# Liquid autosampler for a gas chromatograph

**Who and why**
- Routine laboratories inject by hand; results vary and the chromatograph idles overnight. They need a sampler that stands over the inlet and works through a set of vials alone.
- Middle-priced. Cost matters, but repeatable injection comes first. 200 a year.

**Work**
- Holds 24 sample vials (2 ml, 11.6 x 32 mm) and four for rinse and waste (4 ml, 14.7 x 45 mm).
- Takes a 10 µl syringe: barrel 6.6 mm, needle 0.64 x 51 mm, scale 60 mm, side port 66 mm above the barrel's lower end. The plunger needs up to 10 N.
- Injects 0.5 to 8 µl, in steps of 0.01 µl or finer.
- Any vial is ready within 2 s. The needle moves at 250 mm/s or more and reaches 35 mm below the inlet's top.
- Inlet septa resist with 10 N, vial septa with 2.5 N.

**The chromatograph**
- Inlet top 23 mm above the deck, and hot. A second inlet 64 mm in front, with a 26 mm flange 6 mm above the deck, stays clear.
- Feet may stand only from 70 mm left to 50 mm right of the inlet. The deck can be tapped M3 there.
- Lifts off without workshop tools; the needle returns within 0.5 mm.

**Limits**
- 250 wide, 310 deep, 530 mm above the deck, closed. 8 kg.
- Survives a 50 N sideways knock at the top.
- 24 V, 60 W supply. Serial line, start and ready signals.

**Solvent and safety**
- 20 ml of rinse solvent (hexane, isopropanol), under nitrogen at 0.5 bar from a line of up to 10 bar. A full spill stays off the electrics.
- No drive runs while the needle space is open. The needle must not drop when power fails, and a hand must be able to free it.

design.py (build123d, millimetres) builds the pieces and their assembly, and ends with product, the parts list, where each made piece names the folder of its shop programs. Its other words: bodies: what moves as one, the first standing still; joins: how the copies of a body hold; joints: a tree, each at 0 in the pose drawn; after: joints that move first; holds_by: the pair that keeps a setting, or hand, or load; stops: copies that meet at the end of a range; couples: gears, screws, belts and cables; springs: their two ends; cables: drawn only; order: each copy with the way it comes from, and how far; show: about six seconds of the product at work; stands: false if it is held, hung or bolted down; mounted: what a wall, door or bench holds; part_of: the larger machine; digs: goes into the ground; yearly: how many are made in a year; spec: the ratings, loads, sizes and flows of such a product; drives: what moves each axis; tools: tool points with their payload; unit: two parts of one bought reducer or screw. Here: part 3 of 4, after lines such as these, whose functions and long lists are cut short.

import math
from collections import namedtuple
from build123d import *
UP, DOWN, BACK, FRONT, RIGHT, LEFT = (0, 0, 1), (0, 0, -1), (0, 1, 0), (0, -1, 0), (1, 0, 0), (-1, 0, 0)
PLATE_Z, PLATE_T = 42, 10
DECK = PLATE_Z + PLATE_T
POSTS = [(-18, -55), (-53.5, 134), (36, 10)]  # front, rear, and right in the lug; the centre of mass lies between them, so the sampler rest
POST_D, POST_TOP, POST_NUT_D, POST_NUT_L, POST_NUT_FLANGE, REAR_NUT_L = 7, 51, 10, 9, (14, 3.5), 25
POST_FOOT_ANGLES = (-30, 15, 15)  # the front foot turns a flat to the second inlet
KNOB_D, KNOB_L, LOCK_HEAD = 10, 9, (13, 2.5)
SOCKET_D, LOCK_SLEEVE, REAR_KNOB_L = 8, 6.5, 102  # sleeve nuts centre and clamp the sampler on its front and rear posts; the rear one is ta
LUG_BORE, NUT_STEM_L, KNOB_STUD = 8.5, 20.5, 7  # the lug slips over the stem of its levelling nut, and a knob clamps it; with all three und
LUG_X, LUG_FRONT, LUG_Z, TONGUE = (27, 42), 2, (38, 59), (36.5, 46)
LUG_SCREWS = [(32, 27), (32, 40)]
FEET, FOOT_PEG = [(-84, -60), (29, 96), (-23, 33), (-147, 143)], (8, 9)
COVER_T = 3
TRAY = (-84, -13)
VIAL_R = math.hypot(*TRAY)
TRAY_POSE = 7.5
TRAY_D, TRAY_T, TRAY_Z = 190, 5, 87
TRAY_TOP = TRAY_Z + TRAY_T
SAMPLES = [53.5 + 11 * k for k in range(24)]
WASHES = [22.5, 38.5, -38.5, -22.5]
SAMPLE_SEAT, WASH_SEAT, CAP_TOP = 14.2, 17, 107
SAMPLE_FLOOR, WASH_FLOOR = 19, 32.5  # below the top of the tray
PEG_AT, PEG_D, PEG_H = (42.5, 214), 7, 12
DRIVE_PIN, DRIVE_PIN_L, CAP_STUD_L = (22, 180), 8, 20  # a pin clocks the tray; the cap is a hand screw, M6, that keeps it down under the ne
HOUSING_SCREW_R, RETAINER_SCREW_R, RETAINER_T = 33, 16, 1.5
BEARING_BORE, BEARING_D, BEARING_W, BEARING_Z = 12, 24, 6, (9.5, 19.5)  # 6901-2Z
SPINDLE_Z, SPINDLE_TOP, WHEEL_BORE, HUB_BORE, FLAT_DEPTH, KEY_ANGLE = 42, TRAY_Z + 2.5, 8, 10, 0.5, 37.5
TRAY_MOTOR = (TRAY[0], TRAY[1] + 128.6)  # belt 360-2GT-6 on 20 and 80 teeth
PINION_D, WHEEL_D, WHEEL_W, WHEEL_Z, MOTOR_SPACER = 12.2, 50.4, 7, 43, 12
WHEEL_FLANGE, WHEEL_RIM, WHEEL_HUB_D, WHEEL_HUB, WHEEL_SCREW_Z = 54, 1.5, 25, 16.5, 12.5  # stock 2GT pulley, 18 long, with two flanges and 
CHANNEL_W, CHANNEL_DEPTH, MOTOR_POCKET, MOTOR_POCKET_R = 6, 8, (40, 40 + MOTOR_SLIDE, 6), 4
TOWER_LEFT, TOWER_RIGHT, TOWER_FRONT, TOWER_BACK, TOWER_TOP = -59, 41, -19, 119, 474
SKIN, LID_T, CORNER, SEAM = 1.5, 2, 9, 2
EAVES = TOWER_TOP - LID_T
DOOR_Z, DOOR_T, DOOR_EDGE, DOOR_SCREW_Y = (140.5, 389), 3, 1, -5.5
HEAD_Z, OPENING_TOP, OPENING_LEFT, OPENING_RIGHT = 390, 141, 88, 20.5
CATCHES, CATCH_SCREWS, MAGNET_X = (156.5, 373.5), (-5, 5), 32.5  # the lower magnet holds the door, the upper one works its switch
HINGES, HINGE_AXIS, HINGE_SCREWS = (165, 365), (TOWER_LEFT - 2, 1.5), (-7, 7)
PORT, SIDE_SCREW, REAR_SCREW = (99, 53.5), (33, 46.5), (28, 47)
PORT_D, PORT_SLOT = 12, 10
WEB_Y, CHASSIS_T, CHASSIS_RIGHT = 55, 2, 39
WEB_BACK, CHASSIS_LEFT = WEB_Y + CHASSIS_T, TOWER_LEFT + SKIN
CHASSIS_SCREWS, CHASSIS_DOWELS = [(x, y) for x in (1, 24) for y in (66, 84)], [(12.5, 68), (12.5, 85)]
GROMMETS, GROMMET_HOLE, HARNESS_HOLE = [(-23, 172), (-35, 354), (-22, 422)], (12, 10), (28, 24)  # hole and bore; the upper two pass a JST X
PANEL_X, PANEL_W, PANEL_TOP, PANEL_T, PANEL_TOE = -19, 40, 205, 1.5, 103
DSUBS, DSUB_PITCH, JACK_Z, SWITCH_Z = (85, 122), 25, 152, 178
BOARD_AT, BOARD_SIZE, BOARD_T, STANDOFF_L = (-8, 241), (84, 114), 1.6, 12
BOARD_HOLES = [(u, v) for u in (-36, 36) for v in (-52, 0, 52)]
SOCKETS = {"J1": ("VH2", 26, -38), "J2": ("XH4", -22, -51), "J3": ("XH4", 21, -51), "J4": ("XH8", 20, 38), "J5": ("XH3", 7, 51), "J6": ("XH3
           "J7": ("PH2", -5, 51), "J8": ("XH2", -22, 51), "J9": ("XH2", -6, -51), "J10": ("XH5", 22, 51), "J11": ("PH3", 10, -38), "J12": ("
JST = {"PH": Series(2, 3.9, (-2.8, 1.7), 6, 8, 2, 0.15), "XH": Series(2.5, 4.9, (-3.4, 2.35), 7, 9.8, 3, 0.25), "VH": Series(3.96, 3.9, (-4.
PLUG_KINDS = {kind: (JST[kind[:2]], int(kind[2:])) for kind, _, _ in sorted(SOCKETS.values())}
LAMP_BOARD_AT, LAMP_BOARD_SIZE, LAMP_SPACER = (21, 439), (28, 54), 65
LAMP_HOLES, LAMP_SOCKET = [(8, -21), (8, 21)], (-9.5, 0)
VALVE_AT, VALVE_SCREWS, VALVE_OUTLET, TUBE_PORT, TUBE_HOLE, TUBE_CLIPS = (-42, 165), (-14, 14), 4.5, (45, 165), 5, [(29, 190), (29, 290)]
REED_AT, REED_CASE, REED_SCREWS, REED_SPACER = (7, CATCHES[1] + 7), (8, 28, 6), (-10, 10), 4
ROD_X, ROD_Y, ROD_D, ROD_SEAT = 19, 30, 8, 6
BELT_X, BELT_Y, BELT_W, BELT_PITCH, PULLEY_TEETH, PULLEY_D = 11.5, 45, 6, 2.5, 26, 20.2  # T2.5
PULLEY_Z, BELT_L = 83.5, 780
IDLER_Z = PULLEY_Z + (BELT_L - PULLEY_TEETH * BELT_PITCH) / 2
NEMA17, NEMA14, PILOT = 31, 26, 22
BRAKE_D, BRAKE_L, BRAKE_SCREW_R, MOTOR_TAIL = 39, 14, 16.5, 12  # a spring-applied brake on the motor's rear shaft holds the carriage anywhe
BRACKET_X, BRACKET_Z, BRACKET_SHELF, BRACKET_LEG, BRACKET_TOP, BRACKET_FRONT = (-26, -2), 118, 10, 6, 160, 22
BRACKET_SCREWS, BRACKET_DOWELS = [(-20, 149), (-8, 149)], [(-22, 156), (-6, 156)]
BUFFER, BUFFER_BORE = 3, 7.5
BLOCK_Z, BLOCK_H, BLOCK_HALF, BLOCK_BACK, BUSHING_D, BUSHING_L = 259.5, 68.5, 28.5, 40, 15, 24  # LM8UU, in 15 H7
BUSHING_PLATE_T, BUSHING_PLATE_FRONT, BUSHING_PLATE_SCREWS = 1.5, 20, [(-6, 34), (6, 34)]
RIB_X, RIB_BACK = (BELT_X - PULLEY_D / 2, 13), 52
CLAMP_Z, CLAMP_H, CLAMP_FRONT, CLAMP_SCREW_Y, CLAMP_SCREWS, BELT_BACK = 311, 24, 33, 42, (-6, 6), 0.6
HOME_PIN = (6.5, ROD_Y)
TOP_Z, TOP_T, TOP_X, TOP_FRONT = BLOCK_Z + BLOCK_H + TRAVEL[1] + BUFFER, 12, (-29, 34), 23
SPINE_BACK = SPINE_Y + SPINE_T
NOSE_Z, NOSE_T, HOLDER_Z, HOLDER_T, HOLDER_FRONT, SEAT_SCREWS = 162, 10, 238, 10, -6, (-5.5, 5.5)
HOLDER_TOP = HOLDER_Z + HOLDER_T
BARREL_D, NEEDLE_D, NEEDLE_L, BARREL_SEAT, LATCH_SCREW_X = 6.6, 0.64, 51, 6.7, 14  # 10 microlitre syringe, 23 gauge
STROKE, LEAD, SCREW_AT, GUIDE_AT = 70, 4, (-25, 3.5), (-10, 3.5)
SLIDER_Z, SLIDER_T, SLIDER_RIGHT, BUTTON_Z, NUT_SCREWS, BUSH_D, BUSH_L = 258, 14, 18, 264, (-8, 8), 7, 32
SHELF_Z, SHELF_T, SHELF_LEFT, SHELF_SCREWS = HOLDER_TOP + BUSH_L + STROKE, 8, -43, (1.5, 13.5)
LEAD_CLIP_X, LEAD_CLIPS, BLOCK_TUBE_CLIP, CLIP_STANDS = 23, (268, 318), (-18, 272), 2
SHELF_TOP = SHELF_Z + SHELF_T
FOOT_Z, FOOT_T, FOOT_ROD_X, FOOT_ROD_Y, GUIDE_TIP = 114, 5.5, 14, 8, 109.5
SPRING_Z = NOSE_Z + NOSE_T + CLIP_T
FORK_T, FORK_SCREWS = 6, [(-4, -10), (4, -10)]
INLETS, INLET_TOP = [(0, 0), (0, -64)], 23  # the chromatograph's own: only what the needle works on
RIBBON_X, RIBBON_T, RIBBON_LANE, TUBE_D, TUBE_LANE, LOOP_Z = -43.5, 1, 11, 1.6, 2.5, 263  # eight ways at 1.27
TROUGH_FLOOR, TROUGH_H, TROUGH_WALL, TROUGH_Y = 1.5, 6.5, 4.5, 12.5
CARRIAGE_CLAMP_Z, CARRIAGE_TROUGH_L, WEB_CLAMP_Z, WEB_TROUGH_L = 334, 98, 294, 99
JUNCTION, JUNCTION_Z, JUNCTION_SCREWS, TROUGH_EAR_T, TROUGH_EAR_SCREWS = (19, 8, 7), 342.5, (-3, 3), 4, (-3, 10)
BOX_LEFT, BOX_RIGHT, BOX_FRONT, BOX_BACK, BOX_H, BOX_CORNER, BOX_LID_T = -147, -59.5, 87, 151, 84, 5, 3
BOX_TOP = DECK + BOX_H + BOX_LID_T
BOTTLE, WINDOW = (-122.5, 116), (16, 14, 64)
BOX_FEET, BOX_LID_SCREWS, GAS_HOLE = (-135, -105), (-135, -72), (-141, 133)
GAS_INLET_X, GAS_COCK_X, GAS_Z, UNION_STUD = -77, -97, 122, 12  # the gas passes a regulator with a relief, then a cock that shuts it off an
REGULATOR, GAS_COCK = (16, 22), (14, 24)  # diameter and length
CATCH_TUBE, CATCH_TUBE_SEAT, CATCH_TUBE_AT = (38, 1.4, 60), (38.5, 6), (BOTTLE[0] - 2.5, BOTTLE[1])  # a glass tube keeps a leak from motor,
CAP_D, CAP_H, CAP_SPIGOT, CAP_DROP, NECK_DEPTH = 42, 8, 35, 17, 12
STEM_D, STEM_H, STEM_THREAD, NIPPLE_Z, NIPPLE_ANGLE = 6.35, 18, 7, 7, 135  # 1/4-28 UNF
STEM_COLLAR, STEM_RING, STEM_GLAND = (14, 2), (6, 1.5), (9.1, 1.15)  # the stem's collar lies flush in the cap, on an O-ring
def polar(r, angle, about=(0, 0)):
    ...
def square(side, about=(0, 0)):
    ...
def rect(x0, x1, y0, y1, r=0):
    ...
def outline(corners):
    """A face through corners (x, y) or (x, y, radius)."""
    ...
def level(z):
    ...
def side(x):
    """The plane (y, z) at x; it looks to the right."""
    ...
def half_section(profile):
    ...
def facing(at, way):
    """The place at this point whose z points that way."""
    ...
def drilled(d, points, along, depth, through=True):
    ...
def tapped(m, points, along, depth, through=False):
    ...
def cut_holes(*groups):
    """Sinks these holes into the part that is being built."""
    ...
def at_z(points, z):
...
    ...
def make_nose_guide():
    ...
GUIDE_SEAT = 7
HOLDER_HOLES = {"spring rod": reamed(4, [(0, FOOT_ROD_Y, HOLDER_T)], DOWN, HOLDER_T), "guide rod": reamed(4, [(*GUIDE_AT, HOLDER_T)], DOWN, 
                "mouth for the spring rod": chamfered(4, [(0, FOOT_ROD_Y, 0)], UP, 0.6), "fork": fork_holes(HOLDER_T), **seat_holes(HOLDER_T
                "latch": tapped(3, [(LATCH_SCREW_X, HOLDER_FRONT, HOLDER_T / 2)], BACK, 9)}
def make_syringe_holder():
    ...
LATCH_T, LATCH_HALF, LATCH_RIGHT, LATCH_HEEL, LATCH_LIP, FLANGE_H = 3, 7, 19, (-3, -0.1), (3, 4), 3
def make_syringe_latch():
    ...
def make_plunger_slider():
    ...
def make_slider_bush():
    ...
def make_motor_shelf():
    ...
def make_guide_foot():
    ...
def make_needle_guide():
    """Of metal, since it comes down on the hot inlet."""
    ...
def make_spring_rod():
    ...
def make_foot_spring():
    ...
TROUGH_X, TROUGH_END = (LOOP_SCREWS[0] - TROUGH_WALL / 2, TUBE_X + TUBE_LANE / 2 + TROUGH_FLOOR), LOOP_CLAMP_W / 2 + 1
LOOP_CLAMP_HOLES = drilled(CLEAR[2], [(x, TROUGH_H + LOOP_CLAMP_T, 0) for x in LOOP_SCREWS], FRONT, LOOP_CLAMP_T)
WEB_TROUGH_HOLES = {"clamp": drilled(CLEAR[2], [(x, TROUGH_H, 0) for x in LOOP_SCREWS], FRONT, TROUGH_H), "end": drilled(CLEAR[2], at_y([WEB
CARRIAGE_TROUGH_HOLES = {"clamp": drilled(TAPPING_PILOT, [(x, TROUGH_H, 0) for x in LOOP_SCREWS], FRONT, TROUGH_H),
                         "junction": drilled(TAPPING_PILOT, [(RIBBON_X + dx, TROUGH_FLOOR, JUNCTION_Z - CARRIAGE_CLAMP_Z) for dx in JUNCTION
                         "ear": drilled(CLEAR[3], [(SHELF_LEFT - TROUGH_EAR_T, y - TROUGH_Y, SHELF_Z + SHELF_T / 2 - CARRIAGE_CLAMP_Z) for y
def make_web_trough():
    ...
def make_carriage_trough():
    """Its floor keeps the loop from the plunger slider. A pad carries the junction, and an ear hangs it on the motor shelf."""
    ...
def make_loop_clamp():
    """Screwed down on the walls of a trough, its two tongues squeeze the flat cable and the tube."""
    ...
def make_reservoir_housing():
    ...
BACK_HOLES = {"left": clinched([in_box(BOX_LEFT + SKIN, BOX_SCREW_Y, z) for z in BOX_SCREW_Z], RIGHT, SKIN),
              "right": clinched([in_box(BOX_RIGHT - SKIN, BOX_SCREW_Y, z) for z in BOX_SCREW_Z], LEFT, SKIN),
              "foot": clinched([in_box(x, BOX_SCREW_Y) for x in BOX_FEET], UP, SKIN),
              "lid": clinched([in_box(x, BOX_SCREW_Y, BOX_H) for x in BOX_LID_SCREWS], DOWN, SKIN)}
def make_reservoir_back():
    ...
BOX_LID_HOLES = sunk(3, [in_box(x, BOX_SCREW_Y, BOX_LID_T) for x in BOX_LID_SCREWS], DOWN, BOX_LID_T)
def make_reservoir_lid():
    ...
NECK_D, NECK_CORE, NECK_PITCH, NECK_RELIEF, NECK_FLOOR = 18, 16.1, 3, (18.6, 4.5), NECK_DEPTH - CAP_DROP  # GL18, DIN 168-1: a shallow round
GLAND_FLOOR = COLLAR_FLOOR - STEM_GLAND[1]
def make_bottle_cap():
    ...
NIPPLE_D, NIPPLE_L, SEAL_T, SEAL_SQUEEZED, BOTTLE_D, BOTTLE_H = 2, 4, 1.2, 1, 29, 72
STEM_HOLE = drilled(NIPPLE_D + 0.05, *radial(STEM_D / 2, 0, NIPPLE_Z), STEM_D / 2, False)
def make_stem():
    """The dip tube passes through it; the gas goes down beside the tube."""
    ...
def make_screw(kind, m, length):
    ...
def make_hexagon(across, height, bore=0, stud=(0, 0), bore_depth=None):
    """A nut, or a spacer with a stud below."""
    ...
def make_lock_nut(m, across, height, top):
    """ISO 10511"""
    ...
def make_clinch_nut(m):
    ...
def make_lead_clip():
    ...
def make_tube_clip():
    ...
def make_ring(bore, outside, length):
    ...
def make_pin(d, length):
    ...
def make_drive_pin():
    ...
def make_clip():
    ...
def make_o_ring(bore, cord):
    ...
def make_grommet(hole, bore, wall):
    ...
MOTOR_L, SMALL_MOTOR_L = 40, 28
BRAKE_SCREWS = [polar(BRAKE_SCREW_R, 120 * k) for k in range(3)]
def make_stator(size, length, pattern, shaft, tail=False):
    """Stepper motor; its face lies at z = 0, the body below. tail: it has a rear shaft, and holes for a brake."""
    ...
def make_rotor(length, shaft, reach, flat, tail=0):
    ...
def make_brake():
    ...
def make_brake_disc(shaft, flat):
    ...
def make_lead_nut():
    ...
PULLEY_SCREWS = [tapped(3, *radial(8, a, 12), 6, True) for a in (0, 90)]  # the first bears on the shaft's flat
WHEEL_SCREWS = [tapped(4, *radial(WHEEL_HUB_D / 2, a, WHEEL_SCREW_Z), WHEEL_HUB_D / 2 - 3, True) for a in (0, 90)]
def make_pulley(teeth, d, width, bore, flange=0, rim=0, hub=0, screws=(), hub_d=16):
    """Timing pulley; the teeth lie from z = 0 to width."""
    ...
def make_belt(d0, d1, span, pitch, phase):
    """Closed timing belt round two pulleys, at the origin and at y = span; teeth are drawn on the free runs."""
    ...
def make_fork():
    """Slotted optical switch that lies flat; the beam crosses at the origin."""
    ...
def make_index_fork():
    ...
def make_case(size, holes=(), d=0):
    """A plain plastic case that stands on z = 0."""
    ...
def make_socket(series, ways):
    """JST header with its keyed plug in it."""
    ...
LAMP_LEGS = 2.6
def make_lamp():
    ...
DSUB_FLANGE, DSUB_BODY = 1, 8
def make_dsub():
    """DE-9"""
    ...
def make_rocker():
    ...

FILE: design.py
VALVE_PORT, PORT_DEPTH, FITTING_D, FITTING_OUT = WEB_Y - TUBE_PORT[0], 6, 8.6, 14
VALVE_PORTS = [tapped(6.35, [at], along, PORT_DEPTH, True) for at, along in (((-9.5, 0, VALVE_PORT), RIGHT), ((VALVE_OUTLET, -9.5, VALVE_PORT), BACK))]  # 1/4-28 UNF, flat bottom


def make_valve():
    with BuildPart() as valve:
        extrude(outline(rect(-9.5, 9.5, -18, 18, 3)), 3)
        extrude(outline(rect(-9.5, 9.5, -9.5, 9.5, 1)), 16)
        Cylinder(9, 32, align=(Align.CENTER, Align.CENTER, Align.MIN))
        cut_holes(drilled(3.2, [(0, v, 0) for v in VALVE_SCREWS], UP, 3), *VALVE_PORTS)
    return valve.part


def make_fitting():
    """Finger-tight nut with its ferrule; z = 0 is the mouth of the port."""
    r, shank = FITTING_D / 2, STEM_D / 2
    return make_round([(0.85, -PORT_DEPTH), (shank - 0.6, -PORT_DEPTH), (shank, 0.6 - PORT_DEPTH), (shank, 3), (r, 3), (r, FITTING_OUT, 0.6), (0.85, FITTING_OUT)])


REGULATOR_PORT, COCK_NECK, COCK_OUTLET = 5, 8, 6


def make_regulator():
    """Its inlet, M8x1, lies at z = 0, and its outlet at the far end."""
    r, length = REGULATOR[0] / 2, REGULATOR[1]
    return make_round([(4, 0), (r, 0, 0.5), (r, length - 4, 1), (3, length - 4), (3, length), (0.85, length), (0.85, length - 4), (0, length - 4), (0, REGULATOR_PORT), (4, REGULATOR_PORT)])


def make_gas_cock():
    """z = 0 is its shoulder, against the inside of the wall; the lever stands still."""
    r, length = GAS_COCK[0] / 2, GAS_COCK[1]
    return make_round([(0, 4 - length), (0.85, 4 - length), (0.85, -length), (r, -length, 1), (r, 0), (5, 0), (5, COCK_NECK), (1.5, COCK_NECK), (2, COCK_NECK + 10, 1.5), (0, COCK_NECK + 10)],
                      drilled(1.7, [(0, r, -COCK_OUTLET)], FRONT, 4, False))


def make_catch_tube():
    r, wall, height = CATCH_TUBE[0] / 2, *CATCH_TUBE[1:]
    return make_round([(0, 0), (r, 0, 1.5), (r, height), (r - wall, height), (r - wall, wall, 0.5), (0, wall)])


def make_hinge_leaf(fixed):
    way, knuckles = (1, [(-12, -4.05), (4.05, 12)]) if fixed else (-1, [(-4, 4)])
    with BuildPart() as leaf:
        extrude(side(1) * outline(rect(2.2 * way, 12 * way, -12, 12)), 1)
        for z0, z1 in knuckles:
            extrude(side(1) * outline(rect(0, 3 * way, z0, z1)), 1)
            revolve(half_section(rect(0, 1.99, z0, z1)), Axis.Z)
        Cylinder(1 if fixed else 1.03, 24, mode=Mode.ADD if fixed else Mode.SUBTRACT)
        cut_holes(drilled(2.7, [(1, way * (HINGE_AXIS[1] - DOOR_SCREW_Y), z) for z in HINGE_SCREWS], RIGHT, 1))
    return leaf.part


def make_vial(d, height, neck, shoulder):
    r, n = d / 2, neck / 2
    return make_round([(0, 0), (r, 0, 0.8), (r, shoulder, 1.5), (n - 0.5, shoulder + 2), (n - 0.5, height - 4), (n, height - 4), (n, height), (n - 1.5, height), (n - 1.5, shoulder + 1.5), (r - 1, shoulder - 0.5), (r - 1, 1), (0, 1)])


def make_vial_cap(d, height, neck, top):
    """Open-top screw cap with a pre-slit septum; z = 0 is its top."""
    return make_round([(neck / 2, -height), (d / 2, -height), (d / 2, 0, 0.6), (neck * 0.3, 0), (neck * 0.3, -0.8), (0.6, -0.8), (0.6, -top), (neck / 2, -top)])


SIDE_PORT = (0, -7, HOLDER_Z - 10)


def make_syringe():
    """10 microlitres; the plunger, fully drawn, uncovers a flushing port above the scale. z = 0 is the barrel's lower end."""
    r, top = BARREL_D / 2, HOLDER_TOP - NOSE_Z
    with BuildPart() as syringe:
        revolve(half_section([(0, -NEEDLE_L), (NEEDLE_D / 2, -NEEDLE_L), (NEEDLE_D / 2, 0), (r - 0.8, 0), (r, 0.8), (r, top), (5.5, top), (5.5, top + FLANGE_H), (0.28, top + FLANGE_H), (0.28, 1), (0, 1)]), Axis.Z)
        extrude(level(SIDE_PORT[2] - NOSE_Z - 2) * outline(rect(-2, 2, SIDE_PORT[1] - 2, -2, 0.8)), 4)
    return syringe.part


def make_plunger():
    z = BUTTON_Z - NOSE_Z
    return make_round([(0, 1), (0.25, 1), (0.25, z - 4), (2.98, z - 4), (2.98, z + 4, 0.5), (0, z + 4)])


def make_bottle():
    """20 ml, GL18; z = 0 is its mouth."""
    r, floor = BOTTLE_D / 2, 2.5 - BOTTLE_H
    return make_round([(0, -BOTTLE_H), (r, -BOTTLE_H, 3), (r, -20, 5), (NECK_D / 2, -14), (NECK_D / 2, 0), (5.5, 0), (5.5, -15), (r - 2, -22, 3), (r - 2, floor, 2), (0, floor)])


INLET_NUT, INLET_FLUTES = (14, 12, 20), 16  # diameter, from, to


def make_inlet():
    r, z0, z1 = INLET_NUT[0] / 2, *INLET_NUT[1:]
    with BuildPart() as inlet:
        revolve(half_section([(1, 0), (4.5, 0), (4.5, 6), (13, 6), (13, 9), (4.5, 9), (4.5, z0), (r, z0, 1), (r, z1, 1), (3, z1 + 1), (2.5, INLET_TOP), (1, INLET_TOP)]), Axis.Z)
        with BuildSketch(level(z0)):  # flutes of the septum nut
            with PolarLocations(r + 0.3, INLET_FLUTES):
                Circle(0.8)
        extrude(amount=INLET_TOP - z0, mode=Mode.SUBTRACT)
    return inlet.part


# ================================================================ places
ON_PLATE, ON_AXIS = Pos(0, 0, PLATE_Z), Pos(*TRAY, DECK)
TURNED = Pos(*TRAY, 0) * Rot(0, 0, TRAY_POSE)
ON_TRAY, ON_HUB = TURNED * Pos(0, 0, TRAY_TOP), TURNED * Pos(0, 0, TRAY_Z)
ON_SPINDLE, ON_WHEEL = (TURNED * Rot(0, 0, KEY_ANGLE) * Pos(0, 0, z) for z in (SPINDLE_Z, WHEEL_Z))
ON_BOX, ON_BOTTLE = Pos(*BOTTLE, DECK), Pos(*BOTTLE, BOX_TOP)
ON_STEM = ON_BOTTLE * Pos(0, 0, CAP_H) * Rot(0, 0, NIPPLE_ANGLE)
ON_BOARD = Location(Plane((BOARD_AT[0], WEB_Y + STANDOFF_L, BOARD_AT[1]), x_dir=LEFT, z_dir=BACK))
ON_LAMP_BOARD = facing((LAMP_BOARD_AT[0], WEB_Y - LAMP_SPACER, LAMP_BOARD_AT[1]), FRONT)
ON_PULLEY, ON_PINION = facing((BELT_X, BELT_Y + BELT_W + 1, PULLEY_Z), FRONT), Pos(*TRAY_MOTOR, WHEEL_Z)
ON_IDLER = facing((BELT_X, BELT_Y + BELT_W + 1, IDLER_Z), FRONT)
ON_CLAMP = facing((RIB_X[0] - BELT_BACK - CLAMP_T, 0, CLAMP_Z), RIGHT)
ON_CARRIAGE_TROUGH, ON_WEB_TROUGH = Pos(0, TROUGH_Y, CARRIAGE_CLAMP_Z), Pos(0, WEB_Y, WEB_CLAMP_Z) * Rot(180, 0, 0)
ON_JUNCTION = facing((RIBBON_X, TROUGH_Y + TROUGH_FLOOR, JUNCTION_Z), BACK)
ON_PLUNGER_MOTOR = facing((*SCREW_AT, SHELF_TOP), DOWN)
ON_BRAKE, ON_VALVE = facing((BELT_X, WEB_BACK + MOTOR_L, PULLEY_Z), BACK), facing((VALVE_AT[0], WEB_Y, VALVE_AT[1]), FRONT)
ON_REGULATOR, ON_GAS_COCK = facing((GAS_INLET_X, BOX_BACK - UNION_STUD + REGULATOR_PORT, GAS_Z), FRONT), facing((GAS_COCK_X, BOX_BACK - SKIN, GAS_Z), BACK)
FITTINGS = [ON_VALVE * seats(h)[0] for h in VALVE_PORTS]
MOTORS = [facing((BELT_X, WEB_BACK, PULLEY_Z), FRONT), facing((*TRAY_MOTOR, DECK + MOTOR_SPACER), DOWN)]
FORKS = [Pos(FOOT_ROD_X, FOOT_ROD_Y, NOSE_Z + NOSE_T), Pos(FOOT_ROD_X, FOOT_ROD_Y, HOLDER_TOP), Pos(0, 0, TOP_Z) * HOME_FORK]
ON_REED, REED_PLACES = facing((CHASSIS_RIGHT - CHASSIS_T - REED_SPACER, *REED_AT), LEFT), behind(CHASSIS_HOLES["reed switch"])
CATCH_PLACES = [Location(Plane((MAGNET_X, SEAM - MAGNET_PROUD, z), x_dir=LEFT, z_dir=BACK)) for z in CATCHES]
SAMPLE_PLACES, WASH_PLACES = ([ON_TRAY * Pos(*polar(VIAL_R, a)) for a in angles] for angles in (SAMPLES, WASHES))


def each(points, way):
    return [facing(p, way) for p in points]


def plugs(kind):
    return [ON_BOARD * Pos(u, v, BOARD_T) for k, u, v in SOCKETS.values() if k == kind]


if __name__ == "__main__":
    cap_m2 = {n: make_screw("cap", 2, n) for n in (6, 10, 12)}
    cap_m3 = {n: make_screw("cap", 3, n) for n in (6, 8, 10, 12, 18, 20)}
    cap_m4 = {n: make_screw("cap", 4, n) for n in (8, 10, 16)}
    button = {n: make_screw("button", 3, n) for n in (5, 6, 8)}
    small_button = {n: make_screw("button", 2.5, n) for n in (5, 8)}
    sunk_m3 = {n: make_screw("sunk", 3, n) for n in (8, 12, 16)}
    set_m3, set_m4, sunk_m4, cap_m5 = make_screw("set", 3, 5), make_screw("set", 4, 6), make_screw("sunk", 4, 12), make_screw("cap", 5, 10)

    dowel_3, dowel_4, foot_rod, bushing, buffer = make_pin(3, 8), make_pin(4, 12), make_pin(4, 60), make_ring(ROD_D + 0.04, BUSHING_D, BUSHING_L), make_o_ring(BUFFER_BORE, BUFFER)
    post, catch, sample_cup, wash_cup = make_post(), make_magnet_holder(), make_sample_cup(), make_wash_cup()
    stator, rotor, fork, lamp, dsub = make_stator(42.3, MOTOR_L, NEMA17, 5, True), make_rotor(MOTOR_L, 5, 20, 2, MOTOR_TAIL), make_fork(), make_lamp(), make_dsub()
    inner_ring, outer_ring, spacer, standoff = make_ring(BEARING_BORE, 15.8, BEARING_W), make_ring(16.4, BEARING_D, BEARING_W), make_hexagon(5.5, MOTOR_SPACER, 3, (3, 4.5), 7.5), make_ring(3, 4.2, STANDOFF_L)
    vial, vial_cap, wash_vial, wash_cap = make_vial(11.6, 32, 9, 22), make_vial_cap(11.5, 6.3, 9, 2), make_vial(14.7, 45, 13, 34), make_vial_cap(16, 9, 13, 2.5)
    fixed_leaf, door_leaf, magnet, inlet, grommet = make_hinge_leaf(True), make_hinge_leaf(False), make_pin(MAGNET_D, 3), make_inlet(), make_grommet(*HARNESS_HOLE, CHASSIS_T)
    foot_peg = make_round([(0, 6), (2, 6), (2, 0), (FOOT_PEG[0] / 2, 0), (FOOT_PEG[0] / 2, -FOOT_PEG[1], 1), (0, -FOOT_PEG[1])])
    clinch_nut, small_clinch_nut, nut_m3, wheel_screw = make_clinch_nut(3), make_clinch_nut(2.5), make_hexagon(5.5, 2.4, 3), make_screw("set", 4, 8)
    hinge_nut, jack_post, lamp_spacer = make_lock_nut(2.5, 5, 2, 2.75), make_hexagon(4.8, 5, 2.8, (3, 6), 4), make_hexagon(5.5, LAMP_SPACER, 3, (3, 5), 8)
    socket, fitting, lead_clip = {kind: make_socket(*sizes) for kind, sizes in PLUG_KINDS.items()}, make_fitting(), make_lead_clip()
    tube_clip, loop_clamp, reed_spacer, tapping = make_tube_clip(), make_loop_clamp(), make_ring(2.2, 5, REED_SPACER), {n: make_screw("tapping", 2.2, n) for n in (9.5, 13)}
    assembly = Compound(children=[
        ON_PLATE * make_base_plate(),  # Base plate-1
        Pos(0, 0, PLATE_Z - COVER_T) * make_belt_cover(),  # Belt cover-1
        *[Pos(0, 0, PLATE_Z - COVER_T) * p * sunk_m3[8] for p in seats(COVER_HOLES)],  # Cover screw
        *[Pos(*p, PLATE_Z) * foot_peg for p in FEET],  # Bench foot
        *[Pos(*p, 0) * Rot(0, 0, a) * post for p, a in zip(POSTS, POST_FOOT_ANGLES)],  # Post
        Pos(*POSTS[0], PLATE_Z - POST_NUT_L) * make_front_post_nut(),  # Front post nut-1
        Pos(*POSTS[1], PLATE_Z - REAR_NUT_L) * make_rear_post_nut(),  # Rear post nut-1
        Pos(*POSTS[2], LUG_Z[0] - POST_NUT_L) * make_post_nut(),  # Post nut-1
        Pos(0, 0, LUG_Z[0]) * make_post_lug(),  # Post lug-1
        *[Pos(*p, LUG_Z[1]) * cap_m4[16] for p in LUG_SCREWS],  # Lug screw
        Pos(*POSTS[2], LUG_Z[1]) * make_lock_knob(),  # Lock knob-1
        Pos(*POSTS[0], DECK) * make_sleeve_nut(),  # Sleeve nut-1
        Pos(*POSTS[1], DECK) * make_rear_lock_knob(),  # Rear lock knob-1
        *[Pos(*p, 0) * inlet for p in INLETS],  # Inlet
        ON_AXIS * make_bearing_housing(),  # Bearing housing-1
        *[ON_AXIS * p * cap_m3[20] for p in seats(HOUSING_HOLES["screws"])],  # Housing screw
        *[ON_AXIS * Pos(0, 0, z) * inner_ring for z in BEARING_Z],  # Bearing inner ring
        *[ON_AXIS * Pos(0, 0, z) * outer_ring for z in BEARING_Z],  # Bearing outer ring
        ON_AXIS * Pos(0, 0, BEARING_Z[0] + BEARING_W) * make_ring(20, 23.6, BEARING_Z[1] - BEARING_Z[0] - BEARING_W),  # Wave washer-1
        ON_AXIS * Pos(0, 0, BEARING_Z[0] - RETAINER_T) * make_retainer(),  # Retainer-1
        *[ON_AXIS * p * button[6] for p in seats(HOUSING_HOLES["retainer"], RETAINER_T)],  # Retainer screw
        ON_AXIS * INDEX_FORK * make_index_fork(),  # Index sensor-1
        *[ON_AXIS * p * cap_m2[6] for p in seats(HOUSING_HOLES["fork"], 2)],  # Index sensor screw
        ON_AXIS * make_drum(),  # Drum-1
        *[ON_AXIS * seats(h)[0] * button[6] for h in DRUM_HOLES],  # Drum screw
        ON_SPINDLE * make_spindle(),  # Spindle-1
        ON_WHEEL * make_pulley(80, WHEEL_D, WHEEL_W, WHEEL_BORE, WHEEL_FLANGE, WHEEL_RIM, WHEEL_HUB, WHEEL_SCREWS, WHEEL_HUB_D),  # Tray pulley-1
        *[ON_WHEEL * seats(h, lift)[0] * wheel_screw for h, lift in zip(WHEEL_SCREWS, (-1, -0.52))],  # Tray pulley screw
        ON_HUB * make_hub(),  # Hub-1
        ON_SPINDLE * facing((SPINDLE_FLATS[1][0] + 6, 0, SPINDLE_FLATS[1][1]), RIGHT) * set_m4,  # Hub set screw-1
        ON_HUB * Pos(*polar(*DRIVE_PIN), -DRIVE_PIN_SEAT) * make_drive_pin(),  # Drive pin-1
        ON_HUB * make_tray(),  # Tray-1
        ON_TRAY * make_tray_cap(),  # Tray cap-1
        ON_TRAY * seats(INSERT_HOLE)[0] * make_round(rect(3, INSERT_D / 2, -INSERT_L, 0)),  # Cap insert-1
        ON_TRAY * seats(INSERT_HOLE, CAP_STUD_L - INSERT_L)[0] * make_screw("set", 6, CAP_STUD_L),  # Cap stud-1
        ON_TRAY * Pos(*polar(*PEG_AT)) * make_tray_peg(),  # Tray peg-1
        ON_HUB * seats(TRAY_HOLES["peg"])[0] * sunk_m3[12],  # Tray screw-1
        *[p * sample_cup for p in SAMPLE_PLACES],  # Sample cup
        *[p * wash_cup for p in WASH_PLACES],  # Wash cup
        *[p * Pos(0, 0, -SAMPLE_FLOOR) * vial for p in SAMPLE_PLACES],  # Sample vial
        *[p * Pos(0, 0, CAP_TOP - TRAY_TOP) * vial_cap for p in SAMPLE_PLACES],  # Sample vial cap
        *[p * Pos(0, 0, -WASH_FLOOR) * wash_vial for p in WASH_PLACES],  # Wash vial
        *[p * Pos(0, 0, CAP_TOP - TRAY_TOP) * wash_cap for p in WASH_PLACES],  # Wash vial cap
        *[p * stator for p in MOTORS],  # Motor
        *[p * rotor for p in MOTORS],  # Motor rotor
        *[p * spacer for p in each(at_z(square(NEMA17, TRAY_MOTOR), DECK + MOTOR_SPACER), DOWN)],  # Motor spacer
        *[p * cap_m3[10] for p in each(at_z(square(NEMA17, TRAY_MOTOR), PLATE_Z + MOTOR_POCKET[2]), DOWN)],  # Tray motor screw
        ON_PINION * make_pulley(20, PINION_D, WHEEL_W, 5, 16, 0.6, 15.5, PULLEY_SCREWS),  # Tray pinion-1
        Pos(*TRAY, WHEEL_Z + 0.5) * make_belt(WHEEL_D, PINION_D, math.dist(TRAY, TRAY_MOTOR), 2, 0),  # Tray belt-1
        Pos() * make_chassis(),  # Chassis-1
        *[p * clinch_nut for p in clinch_places(CHASSIS_HOLES)],  # Chassis clinch nut
        *[Pos(*p, DECK + CHASSIS_T) * cap_m5 for p in CHASSIS_SCREWS],  # Chassis screw
        *[Pos(*p, DECK - 6) * dowel_4 for p in CHASSIS_DOWELS],  # Chassis dowel
        *[p * cap_m3[6] for p in each(at_y(MOTOR_SCREWS, WEB_Y), FRONT)],  # Carriage motor screw
        ON_PULLEY * make_pulley(PULLEY_TEETH, PULLEY_D, BELT_W + 2, 5, 25, 1, 15.5, PULLEY_SCREWS),  # Drive pulley-1
        *[p * seats(h, lift)[0] * set_m3 for p in (ON_PULLEY, ON_PINION) for h, lift in zip(PULLEY_SCREWS, (-1, -0.5))],  # Pulley set screw
        ON_IDLER * make_pulley(PULLEY_TEETH, PULLEY_D, BELT_W + 2, 8.06, 25, 1),  # Idler wheel-1
        ON_IDLER * make_round([(2.55, -3), (5, -3), (5, -1.05), (4, -1.05), (4, 9.05), (5, 9.05), (5, 10), (2.55, 10)]),  # Idler sleeve-1
        ON_IDLER * Pos(0, 0, 10) * make_screw("cap", 5, 25),  # Idler bolt-1
        facing((BELT_X, WEB_BACK, IDLER_Z), BACK) * make_ring(5.3, 10, 1),  # Idler washer-1
        facing((BELT_X, WEB_BACK + 1, IDLER_Z), BACK) * make_lock_nut(5, 8, 4.7, 6.2),  # Idler nut-1
        ON_PULLEY * Pos(0, 0, 1) * make_belt(PULLEY_D, PULLEY_D, IDLER_Z - PULLEY_Z, BELT_PITCH, CLAMP_Z - PULLEY_Z),  # Carriage belt-1
        Pos(0, 0, BRACKET_Z) * make_rod_bracket(),  # Rod bracket-1
        *[p * cap_m4[8] for p in each(at_y(BRACKET_SCREWS, WEB_BACK), BACK)],  # Bracket screw
        Pos(0, 0, TOP_Z) * make_rod_block(),  # Rod block-1
        *[Pos(0, 0, TOP_Z) * p * cap_m4[10] for p in seats(TOP_HOLES["screws"], CHASSIS_T)],  # Rod block screw
        *[p * dowel_3 for p in seats(CHASSIS_HOLES["guide dowels"], -8)],  # Guide dowel
        Pos(ROD_X, ROD_Y, DECK - ROD_SEAT) * make_pin(ROD_D, TOP_Z + TOP_T - DECK + ROD_SEAT),  # Long rod-1
        Pos(-ROD_X, ROD_Y, BRACKET_Z + BRACKET_SHELF - ROD_SEAT) * make_pin(ROD_D, TOP_Z + TOP_T - BRACKET_Z - BRACKET_SHELF + ROD_SEAT),  # Short rod-1
        *[facing((s * (ROD_X + ROD_D / 2 + 6), ROD_Y, TOP_SCREW_Z), (s, 0, 0)) * set_m4 for s in (-1, 1)],  # Rod set screw
        *[Pos(x, ROD_Y, z) * buffer for x, z in ((-ROD_X, BRACKET_Z + BRACKET_SHELF + BUFFER / 2), (ROD_X, TOP_Z - BUFFER / 2))],  # Buffer
        ON_BRAKE * make_brake(),  # Brake-1
        ON_BRAKE * make_brake_disc(5, 2),  # Brake disc-1
        *[ON_BRAKE * Pos(*p, BRAKE_L) * cap_m3[18] for p in BRAKE_SCREWS],  # Brake screw
        Pos(0, 0, BLOCK_Z) * make_bearing_block(),  # Bearing block-1
        *[Pos(x, ROD_Y, BLOCK_Z + z) * bushing for x, z in ((-ROD_X, 0), (ROD_X, 0), (ROD_X, BUSHING_L + BUSHING_GAP))],  # Linear bushing
        Pos(ROD_X, ROD_Y, BLOCK_Z + BUSHING_L) * make_ring(12, 14, BUSHING_GAP),  # Bushing spacer-1
        Pos(0, 0, BLOCK_Z - BUSHING_PLATE_T) * make_bushing_plate(),  # Bushing plate-1
        *[Pos(0, 0, BLOCK_Z) * p * button[6] for p in seats(BLOCK_HOLES["bushing plate"], BUSHING_PLATE_T)],  # Bushing plate screw
        *[facing((LEAD_CLIP_X, SPINE_BACK, z), FRONT) * lead_clip for z in LEAD_CLIPS],  # Lead clip
        Pos(*HOME_PIN, BLOCK_Z + BLOCK_H - 8) * make_pin(3, 30),  # Carriage flag-1
        ON_CLAMP * make_belt_cap(),  # Belt cap-1
        *[ON_CLAMP * p * cap_m3[10] for p in each([(CLAMP_SCREW_Y, v, 0) for v in CLAMP_SCREWS], DOWN)],  # Belt cap screw
        Pos(0, 0, NOSE_Z) * make_carriage_plate(),  # Carriage plate-1
        *[Pos(0, 0, NOSE_Z) * p * sunk_m4 for p in seats(SPINE_HOLES["block"])],  # Block screw
        *[Pos(0, 0, BLOCK_Z) * p * dowel_3 for p in seats(BLOCK_HOLES["dowels"], -6)],  # Block dowel
        *[Pos(0, 0, NOSE_Z) * p * sunk_m3[12] for k in ("nose", "holder", "shelf") for p in seats(SPINE_HOLES[k])],  # Carriage screw
        *[p * dowel_3 for p in each(at_y(SEAT_DOWELS, SPINE_BACK), FRONT)],  # Seat dowel
        Pos(0, 0, NOSE_Z) * make_nose_guide(),  # Nose guide-1
        Pos(0, 0, HOLDER_Z) * make_syringe_holder(),  # Syringe holder-1
        Pos(0, 0, HOLDER_Z) * make_syringe_latch(),  # Syringe latch-1
        Pos(0, 0, HOLDER_Z) * seats(HOLDER_HOLES["latch"], LATCH_T)[0] * make_screw("thumb", 3, 10),  # Latch thumbscrew-1
        *[p * fork for p in FORKS],  # Sensor
        *[p * Pos(u, v, FORK_T) * cap_m2[10] for p in FORKS for u, v in FORK_SCREWS],  # Sensor screw
        Pos(0, 0, SHELF_Z) * make_motor_shelf(),  # Motor shelf-1
        ON_PLUNGER_MOTOR * make_stator(35.2, SMALL_MOTOR_L, NEMA14, 6),  # Plunger motor-1
        ON_PLUNGER_MOTOR * make_rotor(SMALL_MOTOR_L, 6, SHELF_TOP - HOLDER_TOP - 4, 0),  # Lead screw-1
        Pos(*SCREW_AT, SLIDER_Z + SLIDER_T) * make_lead_nut(),  # Lead nut-1
        *[p * cap_m3[12] for p in each(at_z(square(NEMA14, SCREW_AT), SHELF_Z), DOWN)],  # Plunger motor screw
        ON_CARRIAGE_TROUGH * make_carriage_trough(),  # Carriage trough-1
        *[ON_CARRIAGE_TROUGH * p * cap_m3[8] for p in seats(CARRIAGE_TROUGH_HOLES["ear"])],  # Carriage trough screw
        ON_JUNCTION * make_case(JUNCTION, [(dx, 0) for dx in JUNCTION_SCREWS], 2.4),  # Junction-1
        *[ON_CARRIAGE_TROUGH * p * tapping[13] for p in seats(CARRIAGE_TROUGH_HOLES["junction"], JUNCTION[2])],  # Junction screw
        Pos(*GUIDE_AT, HOLDER_TOP - GUIDE_SEAT) * make_pin(4, SHELF_TOP - HOLDER_TOP + GUIDE_SEAT),  # Plunger guide rod-1
        Pos(0, 0, SLIDER_Z) * make_plunger_slider(),  # Plunger slider-1
        Pos(*GUIDE_AT, HOLDER_TOP) * make_slider_bush(),  # Slider bush-1
        *[facing((SCREW_AT[0] + dx, SCREW_AT[1], SLIDER_Z), DOWN) * cap_m3[18] for dx in NUT_SCREWS],  # Lead nut screw
        Pos(FOOT_ROD_X, FOOT_ROD_Y, HOLDER_TOP + 1) * make_pin(3, 20),  # Plunger flag-1
        facing((16 + 2.98, 0, BUTTON_Z), RIGHT) * make_screw("thumb", 3, 16),  # Plunger thumbscrew-1
        Pos(0, 0, NOSE_Z) * make_syringe(),  # Syringe-1
        Pos(0, 0, NOSE_Z) * make_plunger(),  # Plunger-1
        Pos(0, 0, FOOT_Z) * make_guide_foot(),  # Guide foot-1
        Pos(0, 0, FOOT_Z) * make_needle_guide(),  # Needle guide-1
        *[Pos(s * FOOT_ROD_X, FOOT_ROD_Y, FOOT_Z) * foot_rod for s in (-1, 1)],  # Foot rod
        Pos(0, FOOT_ROD_Y, FOOT_Z + FOOT_T) * make_spring_rod(),  # Spring rod-1
        Pos(0, FOOT_ROD_Y, NOSE_Z + NOSE_T) * make_clip(),  # Stop clip-1
        Pos(0, FOOT_ROD_Y, SPRING_Z) * make_foot_spring(),  # Foot spring-1
        ON_VALVE * make_valve(),  # Solvent valve-1
        *[p * fitting for p in FITTINGS],  # Valve fitting
        *[p * button[8] for p in seats(CHASSIS_HOLES["valve"], 3)],  # Valve screw
        *[p * reed_spacer for p in REED_PLACES],  # Door switch spacer
        ON_REED * make_case(REED_CASE, [(0, v) for v in REED_SCREWS], 2.2),  # Door switch-1
        *[p * Pos(0, 0, REED_SPACER + REED_CASE[2]) * cap_m2[12] for p in REED_PLACES],  # Door switch screw
        each(at_y(GROMMETS, WEB_Y), BACK)[0] * make_grommet(*GROMMET_HOLE, CHASSIS_T),  # Cable grommet-1
        *[p * grommet for p in each(at_y(GROMMETS[1:], WEB_Y), BACK)],  # Harness grommet
        ON_WEB_TROUGH * make_web_trough(),  # Web trough-1
        ON_WEB_TROUGH * seats(WEB_TROUGH_HOLES["end"])[0] * cap_m2[10],  # Web trough screw-1
        *[p * loop_clamp for p in (ON_CARRIAGE_TROUGH, ON_WEB_TROUGH)],  # Loop clamp
        *[ON_CARRIAGE_TROUGH * p * tapping[9.5] for p in seats(LOOP_CLAMP_HOLES)],  # Carriage clamp screw
        *[ON_WEB_TROUGH * p * cap_m2[12] for p in seats(LOOP_CLAMP_HOLES)],  # Web clamp screw
        seats(CHASSIS_HOLES["earth"])[0] * make_case((7, 14, 0.8), [(0, 0)], 3.2),  # Earth tag-1
        seats(CHASSIS_HOLES["earth"], 0.8)[0] * button[5],  # Earth screw-1
        *[p * standoff for p in each(at_y(BOARD_POSTS, WEB_Y), BACK)],  # Board standoff
        ON_BOARD * make_main_board(),  # Main board-1
        *[ON_BOARD * Pos(u, v, BOARD_T) * button[6] for u, v in BOARD_HOLES],  # Board screw
        *[p * socket["VH2"] for p in plugs("VH2")],  # Plug VH2
        *[p * socket["PH2"] for p in plugs("PH2")],  # Plug PH2
        *[p * socket["PH3"] for p in plugs("PH3")],  # Plug PH3
        *[p * socket["PH4"] for p in plugs("PH4")],  # Plug PH4
        *[p * socket["XH2"] for p in plugs("XH2")],  # Plug XH2
        *[p * socket["XH3"] for p in plugs("XH3")],  # Plug XH3
        *[p * socket["XH4"] for p in plugs("XH4")],  # Plug XH4
        *[p * socket["XH5"] for p in plugs("XH5") + [ON_LAMP_BOARD * Pos(*LAMP_SOCKET) * Rot(180, 0, 90)]],  # Plug XH5
        *[p * socket["XH8"] for p in plugs("XH8")],  # Plug XH8
        *[p * lamp_spacer for p in seats(CHASSIS_HOLES["lamp spacers"])],  # Lamp board spacer
        ON_LAMP_BOARD * make_lamp_board(),  # Lamp board-1
        *[ON_LAMP_BOARD * Pos(u, v, BOARD_T) * button[6] for u, v in LAMP_HOLES],  # Lamp board screw
        *[ON_LAMP_BOARD * Pos(u, v, BOARD_T + LAMP_LEGS) * lamp for u, v in LAMP_PLACES],  # Lamp
        Pos(0, 0, DECK) * make_connector_panel(),  # Connector panel-1
        *[Pos(0, 0, DECK) * p * clinch_nut for p in clinch_places(PANEL_HOLES)],  # Panel clinch nut
        *[ON_PLATE * p * sunk_m3[16] for p in seats(PLATE_HOLES["panel"])],  # Panel screw
        *[facing((PANEL_X, PLATE_BACK - PANEL_T - DSUB_FLANGE, z), BACK) * dsub for z in DSUBS],  # D-sub socket
        *[Pos(0, 0, DECK) * p * jack_post for p in seats(PANEL_HOLES["sockets"])],  # Jack post
        *[Pos(0, -DSUB_FLANGE, DECK) * p * nut_m3 for p in behind(PANEL_HOLES["sockets"])],  # Jack post nut
        facing((PANEL_X, PLATE_BACK, JACK_Z), BACK) * make_round([(0, -13), (3.25, -13), (3.25, -8), (4, -8), (4, 0), (5, 0), (5, 2), (2.8, 2), (2.8, -7), (0, -7)]),  # Power jack-1
        facing((PANEL_X, PLATE_BACK - PANEL_T, JACK_Z), FRONT) * make_hexagon(13, 4, 8),  # Jack nut-1
        facing((PANEL_X, PLATE_BACK, SWITCH_Z), BACK) * Rot(0, 0, 90) * make_rocker(),  # Power switch-1
        Pos() * make_shell(),  # Shell-1
        *[p * button[6] for p in seats(CHASSIS_HOLES["shell"], SKIN) + [Pos(0, 0, DECK) * p for p in seats(PANEL_HOLES["shell"], SKIN)]],  # Shell screw
        Pos() * make_side_panel(),  # Side panel-1
        *[p * button[6] for p in seats(CHASSIS_HOLES["side panel"], SKIN)],  # Side panel screw
        *[ON_PLATE * seats(PLATE_HOLES[k], SKIN)[0] * button[8] for k in ("side", "rear")],  # Shell foot screw
        facing((PLATE_RIGHT, *PORT), RIGHT) * make_grommet(PORT_D, 0, SKIN),  # Port grommet-1
        facing((TOWER_LEFT, *TUBE_PORT), RIGHT) * make_grommet(*GROMMET_HOLE, SKIN),  # Tube grommet-1
        *[p * tube_clip for p in each(at_x(TUBE_CLIPS, CHASSIS_LEFT), RIGHT) + each(at_y([BLOCK_TUBE_CLIP], SPINE_BACK), FRONT)],  # Tube clip
        Pos(0, 0, HEAD_Z) * make_head_cover(),  # Head cover-1
        Pos(0, 0, EAVES) * make_tower_lid(),  # Tower lid-1
        *[p * button[6] for p in seats(CHASSIS_HOLES["lid"], LID_T)],  # Lid screw
        Pos(0, 0, DOOR_Z[0]) * make_door(),  # Door-1
        *[Pos(*HINGE_AXIS, z) * fixed_leaf for z in HINGES],  # Hinge fixed leaf
        *[Pos(*HINGE_AXIS, z) * door_leaf for z in HINGES],  # Hinge door leaf

        *[facing((CHASSIS_LEFT, SHELL_LEAF_Y, z), RIGHT) * small_clinch_nut for z in HINGE_BOLTS],  # Hinge clinch nut
        *[facing((TOWER_LEFT - 1, SHELL_LEAF_Y, z), LEFT) * small_button[5] for z in HINGE_BOLTS],  # Hinge screw
        *[Pos(0, 0, DOOR_Z[0]) * p * small_button[8] for p in seats(DOOR_HOLES["hinges"], 1) + seats(DOOR_HOLES["catches"])],  # Door screw
        *[facing((TOWER_LEFT + DOOR_T, DOOR_SCREW_Y, z), RIGHT) * hinge_nut for z in HINGE_BOLTS],  # Door nut
        *[p * catch for p in CATCH_PLACES],  # Magnet holder
        *[p * Pos(0, 0, MAGNET_PROUD - 3) * magnet for p in CATCH_PLACES],  # Magnet
        ON_BOX * make_reservoir_back(),  # Reservoir back-1
        *[ON_BOX * p * clinch_nut for p in clinch_places(BACK_HOLES)],  # Reservoir clinch nut
        *[ON_PLATE * p * sunk_m3[16] for p in seats(PLATE_HOLES["reservoir"])],  # Reservoir foot screw
        ON_BOX * make_reservoir_housing(),  # Reservoir housing-1
        *[ON_BOX * p * button[5] for k in ("left", "right") for p in seats(BACK_HOLES[k], SKIN)],  # Reservoir screw
        ON_BOX * Pos(0, 0, BOX_H) * make_reservoir_lid(),  # Reservoir lid-1
        Pos(*GAS_HOLE, DECK + BOX_H) * make_grommet(TUBE_HOLE, 2.5, BOX_LID_T),  # Lid grommet-1
        *[ON_BOX * Pos(0, 0, BOX_H) * p * sunk_m3[8] for p in seats(BOX_LID_HOLES)],  # Reservoir lid screw
        facing((GAS_INLET_X, BOX_BACK, GAS_Z), BACK) * make_round([(0.85, -UNION_STUD), (4, -UNION_STUD), (4, 0), (6, 0), (6, 3), (4, 3), (4, 10), (0.85, 10)]),  # Gas union-1
        facing((GAS_INLET_X, BOX_BACK - SKIN, GAS_Z), FRONT) * make_hexagon(13, 4, 8),  # Gas union nut-1
        ON_REGULATOR * make_regulator(),  # Gas regulator-1
        ON_GAS_COCK * make_gas_cock(),  # Gas cock-1
        ON_GAS_COCK * Pos(0, 0, SKIN) * make_hexagon(13, 2.5, 10),  # Gas cock nut-1
        Pos(*CATCH_TUBE_AT, DECK - CATCH_TUBE_SEAT[1]) * make_catch_tube(),  # Catch tube-1
        ON_BOTTLE * make_bottle_cap(),  # Bottle cap-1
        ON_BOTTLE * Pos(0, 0, NECK_FLOOR - SEAL_T) * make_ring(10, 18.4, SEAL_T),  # Bottle seal-1
        ON_BOTTLE * Pos(0, 0, NECK_FLOOR - SEAL_SQUEEZED) * make_bottle(),  # Solvent bottle-1
        ON_BOTTLE * Pos(0, 0, GLAND_FLOOR + STEM_GLAND[1] / 2) * make_o_ring(*STEM_RING),  # Stem seal-1
        ON_STEM * make_stem(),  # Stem-1
        ON_STEM * Pos(0, 0, STEM_H - 8) * make_round([(STEM_D / 2, 0), (4.25, 0), (4.25, 10, 0.6), (0.85, 10), (0.85, 8), (STEM_D / 2, 8)]),  # Tube nut-1
        ON_STEM * seats(STEM_HOLE)[0] * make_round([(0.4, -1.8), (NIPPLE_D / 2, -1.8), (NIPPLE_D / 2, 0), (2, 0), (2, 1), (0.6, 1), (0.6, NIPPLE_L), (0.4, NIPPLE_L)]),  # Gas nipple-1
    ])


# ================================================================ the product
def names(piece, *numbers):
    """names("Pin", 3): Pin-1 to Pin-3; names("Pin", 2, 4): Pin-2 to Pin-4."""
    first, last = numbers if len(numbers) == 2 else (1, *numbers)
    return [f"{piece}-{k}" for k in range(first, last + 1)]


def made(folder, material, finish, **more):
    return {"folder": folder, "material": material, "finish": finish, **more}


def bought(name, finish, material, grams, **more):
    return {"bought": name, "finish": finish, "material": material, "grams": grams, **more}


def put(copies, way=None, travel=30, **more):
    return {"put": [copies] if isinstance(copies, str) else copies, **({"from": list(way), "travel": travel} if way else {}), **more}


def clinching(nuts, holes):
    """The steps that press these nuts into a sheet, one for each group of its holes."""
    left = iter(nuts)
    return [put([next(left) for _ in h.points], h.along, 10) for h in holes.values() if h.kind == "clinch"]


def group(name, *steps):
    return {"group": name, "steps": list(steps)}


WHITE, ALLOY, SHEET_ALLOY, ACETAL, STAINLESS = "#e2e2de paint", "aluminium 6061-T6", "aluminium 5052-H32", "acetal (POM)", "stainless steel 303"
STEPPER, ACTUATOR = "stepper motor NEMA 17 x 40, double shaft, 1.8 deg, 0.4 N m, 1.2 A", "stepper motor NEMA 14, 0.1 N m, 0.8 A, with lead screw Tr6x4 and anti-backlash nut"
IDLER, BRAKE, HINGE = "idler pulley T2.5, 26 teeth, on ball bearings", "spring-applied brake for NEMA 17, 0.25 N m, released by 24 V 5 W", "butt hinge 24 x 24"
SYRINGE, VIAL, WASH_VIAL = "syringe 10 ul with side port, needle 0.64 x 51", "vial 2 ml 11.6 x 32 with 9 mm septum cap", "vial 4 ml 14.7 x 45 with 13 mm septum cap"
STANDARD = {
    "ISO7380 M3x5": ["Earth screw", "Reservoir screw"], "ISO7380 M3x8": ["Shell foot screw", "Valve screw"],
    "ISO7380 M3x6": ["Retainer screw", "Drum screw", "Bushing plate screw", "Board screw", "Lamp board screw", "Shell screw", "Side panel screw", "Lid screw"],
    "ISO7380 M2.5x5": ["Hinge screw"], "ISO7380 M2.5x8": ["Door screw"], "ISO4762 M2x6": ["Index sensor screw"], "ISO4762 M2x10": ["Sensor screw", "Web trough screw"],
    "ISO4762 M2x12": ["Door switch screw", "Web clamp screw"], "ISO4762 M3x8": ["Carriage trough screw"], "TAPPING 2.2x9.5": ["Carriage clamp screw"], "TAPPING 2.2x13": ["Junction screw"],
    "ISO4762 M3x6": ["Carriage motor screw"], "ISO4762 M3x10": ["Belt cap screw", "Tray motor screw"], "ISO4762 M3x12": ["Plunger motor screw"], "ISO4762 M3x18": ["Lead nut screw", "Brake screw"],
    "ISO4762 M4x8": ["Bracket screw"], "ISO4762 M4x10": ["Rod block screw"], "ISO4762 M4x16": ["Lug screw"], "ISO4762 M3x20": ["Housing screw"], "ISO4762 M5x10": ["Chassis screw"], "ISO4762 M5x25": ["Idler bolt"],
    "ISO10642 M3x8": ["Cover screw", "Reservoir lid screw"], "ISO10642 M3x12": ["Carriage screw", "Tray screw"], "ISO10642 M3x16": ["Reservoir foot screw", "Panel screw"], "ISO10642 M4x12": ["Block screw"],
    "ISO4026 M3x5": ["Pulley set screw"], "ISO4026 M4x6": ["Hub set screw", "Rod set screw"], "ISO4026 M4x8": ["Tray pulley screw"], "ISO4026 M6x20": ["Cap stud"], "INSERT M6x8": ["Cap insert"],
    "ISO2338 3x8": ["Guide dowel", "Block dowel", "Seat dowel"], "ISO2338 3x20": ["Plunger flag"], "ISO2338 3x30": ["Carriage flag"], "ISO2338 4x12": ["Chassis dowel"], "ISO2338 4x60": ["Foot rod"],
    "ISO10511 M2.5": ["Door nut"], "ISO10511 M5": ["Idler nut"], "ISO4032 M3": ["Jack post nut"], "ISO4035 M8x1": ["Jack nut", "Gas union nut"], "ISO7089 M5": ["Idler washer"], "DIN6799 3.2": ["Stop clip"],
    "CLINCH M2.5": ["Hinge clinch nut"], "CLINCH M3": ["Chassis clinch nut", "Panel clinch nut", "Reservoir clinch nut"], "STANDOFF M3x12": ["Board standoff"],
    "BEARING 6901": ["Bearing inner ring", "Bearing outer ring"], "ORING 7.5x3": ["Buffer"], "MAGNET 6x3": ["Magnet"],
    "JACK 5.5x2.1": ["Power jack"], "SWITCH rocker": ["Power switch"]}
BRIGHT = ["Drum screw", "Shell screw", "Side panel screw", "Shell foot screw", "Lid screw", "Cover screw", "Reservoir screw", "Reservoir lid screw", "Reservoir foot screw", "Hinge screw", "Door screw", "Tray screw", "Lug screw",
          "Cap stud", "Door switch screw"]  # A2: those in sight, and those at the reed, whose field they leave alone
PLUGS = [c for kind in PLUG_KINDS for c in names(f"Plug {kind}", len(plugs(kind)))]
CHASSIS_NUTS, PANEL_NUTS, BOX_NUTS = (names(f"{sheet} clinch nut", len(clinch_places(holes))) for sheet, holes in (("Chassis", CHASSIS_HOLES), ("Panel", PANEL_HOLES), ("Reservoir", BACK_HOLES)))
POST_NUTS = ["Front post nut-1", "Rear post nut-1", "Post nut-1"]
CUPS = names("Sample cup", len(SAMPLES)) + names("Wash cup", len(WASHES))
VIALS = names("Sample vial", len(SAMPLES)) + names("Wash vial", len(WASHES))
VIAL_CAPS = names("Sample vial cap", len(SAMPLES)) + names("Wash vial cap", len(WASHES))
SLIDER = ["Plunger slider-1", "Slider bush-1", "Lead nut-1", "Plunger flag-1", *names("Lead nut screw", 2)]
FOOT = ["Guide foot-1", "Needle guide-1", "Spring rod-1", "Stop clip-1", *names("Foot rod", 2)]
CARRIAGE = ["Bearing block-1", "Carriage flag-1", "Carriage plate-1", "Nose guide-1", "Syringe holder-1", "Motor shelf-1", "Plunger motor-1", "Junction-1", "Plunger guide rod-1", "Foot spring-1",
            *names("Linear bushing", 3), *names("Block screw", 3), *names("Block dowel", 2), *names("Carriage screw", 6), *names("Sensor", 2), *names("Sensor screw", 4), *names("Plunger motor screw", 4),
            *names("Junction screw", 2), "Bushing spacer-1", "Bushing plate-1", *names("Bushing plate screw", 2), *names("Seat dowel", 3), *names("Lead clip", 2),
            "Carriage trough-1", "Loop clamp-1", "Tube clip-3", *names("Carriage trough screw", 2), *names("Carriage clamp screw", 2)]
LOWERED = {c: [0, 0, -100] for c in [*CARRIAGE, *SLIDER, "Lead screw-1", *FOOT]}
TOUCH_CAP, TOUCH_INLET = CAP_TOP - 0.8 - GUIDE_TIP, INLET_TOP - GUIDE_TIP


def under_needle(angle):
    """The tray's turn that brings the vial at this angle under the needle."""
    return math.degrees(math.atan2(-TRAY[1], -TRAY[0])) - TRAY_POSE - angle


def step(seconds, **move):
    return {"move": move, "seconds": seconds}


def cable(d, finish, *stops, body="frame"):
    """stops: (point, direction); a body's name among them holds for the stops after it."""
    through = []
    for stop in stops:
        if isinstance(stop, str):
            body = stop
        else:
            through.append([body, list(stop[0]), list(Vector(stop[1]).normalized())])
    return {"d": d, "finish": finish, "through": through}


def plug(name, aside=0):
    """The end of a lead in this plug of the main board."""
    kind, u, v = SOCKETS[name]
    return tuple((ON_BOARD * Pos(u + aside, v - 0.5, BOARD_T + JST[kind[:2]].mated)).position), FRONT


def over(name, reach, aside=0):
    """The lead runs along the board, reach above (or below) its plug, then turns into it."""
    (x, y, z), _ = plug(name, aside)
    return ((x, y + abs(reach), z + reach), DOWN if reach > 0 else UP), plug(name, aside)


def grommet_way(k, dx=0, dz=0):
    return [((GROMMETS[k][0] + dx, y, GROMMETS[k][1] + dz), BACK) for y in (WEB_Y - 3, WEB_BACK + 3)]


def rolling_loop(x, d):
    """Down through the clamp on the carriage, round the loop, and up through the clamp on the web."""
    front, back = TROUGH_Y + TROUGH_FLOOR + d / 2, WEB_Y - TROUGH_FLOOR - d / 2
    return [*(((x, front, CARRIAGE_CLAMP_Z + s * TROUGH_END), DOWN) for s in (1, -1)), "frame", ((x, front, LOOP_Z), DOWN), ((x, (front + back) / 2, LOOP_Z - (back - front) / 2), BACK),
            *(((x, back, z), UP) for z in (LOOP_Z, WEB_CLAMP_Z + TROUGH_END))]


WIRE, FLAT, TUBE = "black rubber", "#b8b8b8 plastic", "#f0f0f0 plastic"
CORES = [(1.25, "red plastic"), (-1.25, WIRE)]
IN_GROOVE, JUNCTION_Y, JUNCTION_TOP = PLATE_Z + 2.2, TROUGH_Y + TROUGH_FLOOR + JUNCTION[2] / 2, JUNCTION_Z + JUNCTION[1] / 2
JACK_TAG, SWITCH_TAG, DSUB_TAG = PLATE_BACK - 13, PLATE_BACK - 17.1, PLATE_BACK - PANEL_T - DSUB_FLANGE - DSUB_BODY
INLET_TIP, OUTLET_TIP = (tuple((p * Pos(0, 0, FITTING_OUT)).position) for p in FITTINGS)
COIL_AT, COIL_R = (75, VALVE_AT[1] + 20), 20  # service coil of the solvent tube, beside the tower
NIPPLE_TIP = tuple((ON_STEM * Pos(STEM_D / 2 + NIPPLE_L, 0, NIPPLE_Z)).position)

product = {
    "name": "Liquid autosampler for a gas chromatograph",
    "yearly": 200,
    "pieces": {
        "Base plate": made("base_plate", ALLOY, WHITE),
        "Belt cover": made("belt_cover", SHEET_ALLOY, "#9a9a96 paint"),
        "Post": made("post", STAINLESS, "stainless steel", threads=[thread(True, 6, POST_TOP, POST_SHOULDER + RELIEF_W)]),
        "Post nut": made("post_nut", STAINLESS, "stainless steel", threads=[thread(False, 6, NUT_TOP - NUT_STEM_THREAD, NUT_TOP)]),
        "Rear post nut": made("rear_post_nut", STAINLESS, "stainless steel", threads=[thread(False, 6, REAR_SKIRT, REAR_NUT_L)]),
        "Front post nut": made("front_post_nut", STAINLESS, "stainless steel", threads=[thread(False, 6, NUT_SKIRT[1], POST_NUT_L)]),
        "Lock knob": made("lock_knob", STAINLESS, "stainless steel", threads=[thread(True, 6, -KNOB_STUD, -RELIEF_W)]),
        "Rear lock knob": made("rear_lock_knob", STAINLESS, "stainless steel", threads=threads(REAR_KNOB_HOLE)),
        "Sleeve nut": made("sleeve_nut", STAINLESS, "stainless steel", threads=[thread(False, 6, -LOCK_SLEEVE, LOCK_HEAD[1])]),
        "Post lug": made("post_lug", "alloy steel 42CrMo4", "#6e6852 zinc steel"),
        "Bearing housing": made("bearing_housing", ALLOY, "aluminium"),
        "Retainer": made("retainer", "stainless steel 304", "stainless steel"),
        "Spindle": made("spindle", STAINLESS, "stainless steel", threads=threads(SPINDLE_HOLE)),
        "Hub": made("hub", ALLOY, "aluminium"),
        "Drum": made("drum", ALLOY, WHITE),
        "Tray": made("tray", ALLOY, WHITE),
        "Tray cap": made("tray_cap", ACETAL, "#ecece8 plastic"),
        "Tray peg": made("tray_peg", ACETAL, "black plastic"),
        "Sample cup": made("sample_cup", ACETAL, "black plastic"),
        "Wash cup": made("wash_cup", ACETAL, "black plastic"),
        "Chassis": made("chassis", "steel DC01", "#3c4442 paint"),
        "Shell": made("shell", "steel DC01", WHITE),
        "Side panel": made("side_panel", ALLOY, WHITE),
        "Head cover": made("head_cover", SHEET_ALLOY, WHITE),
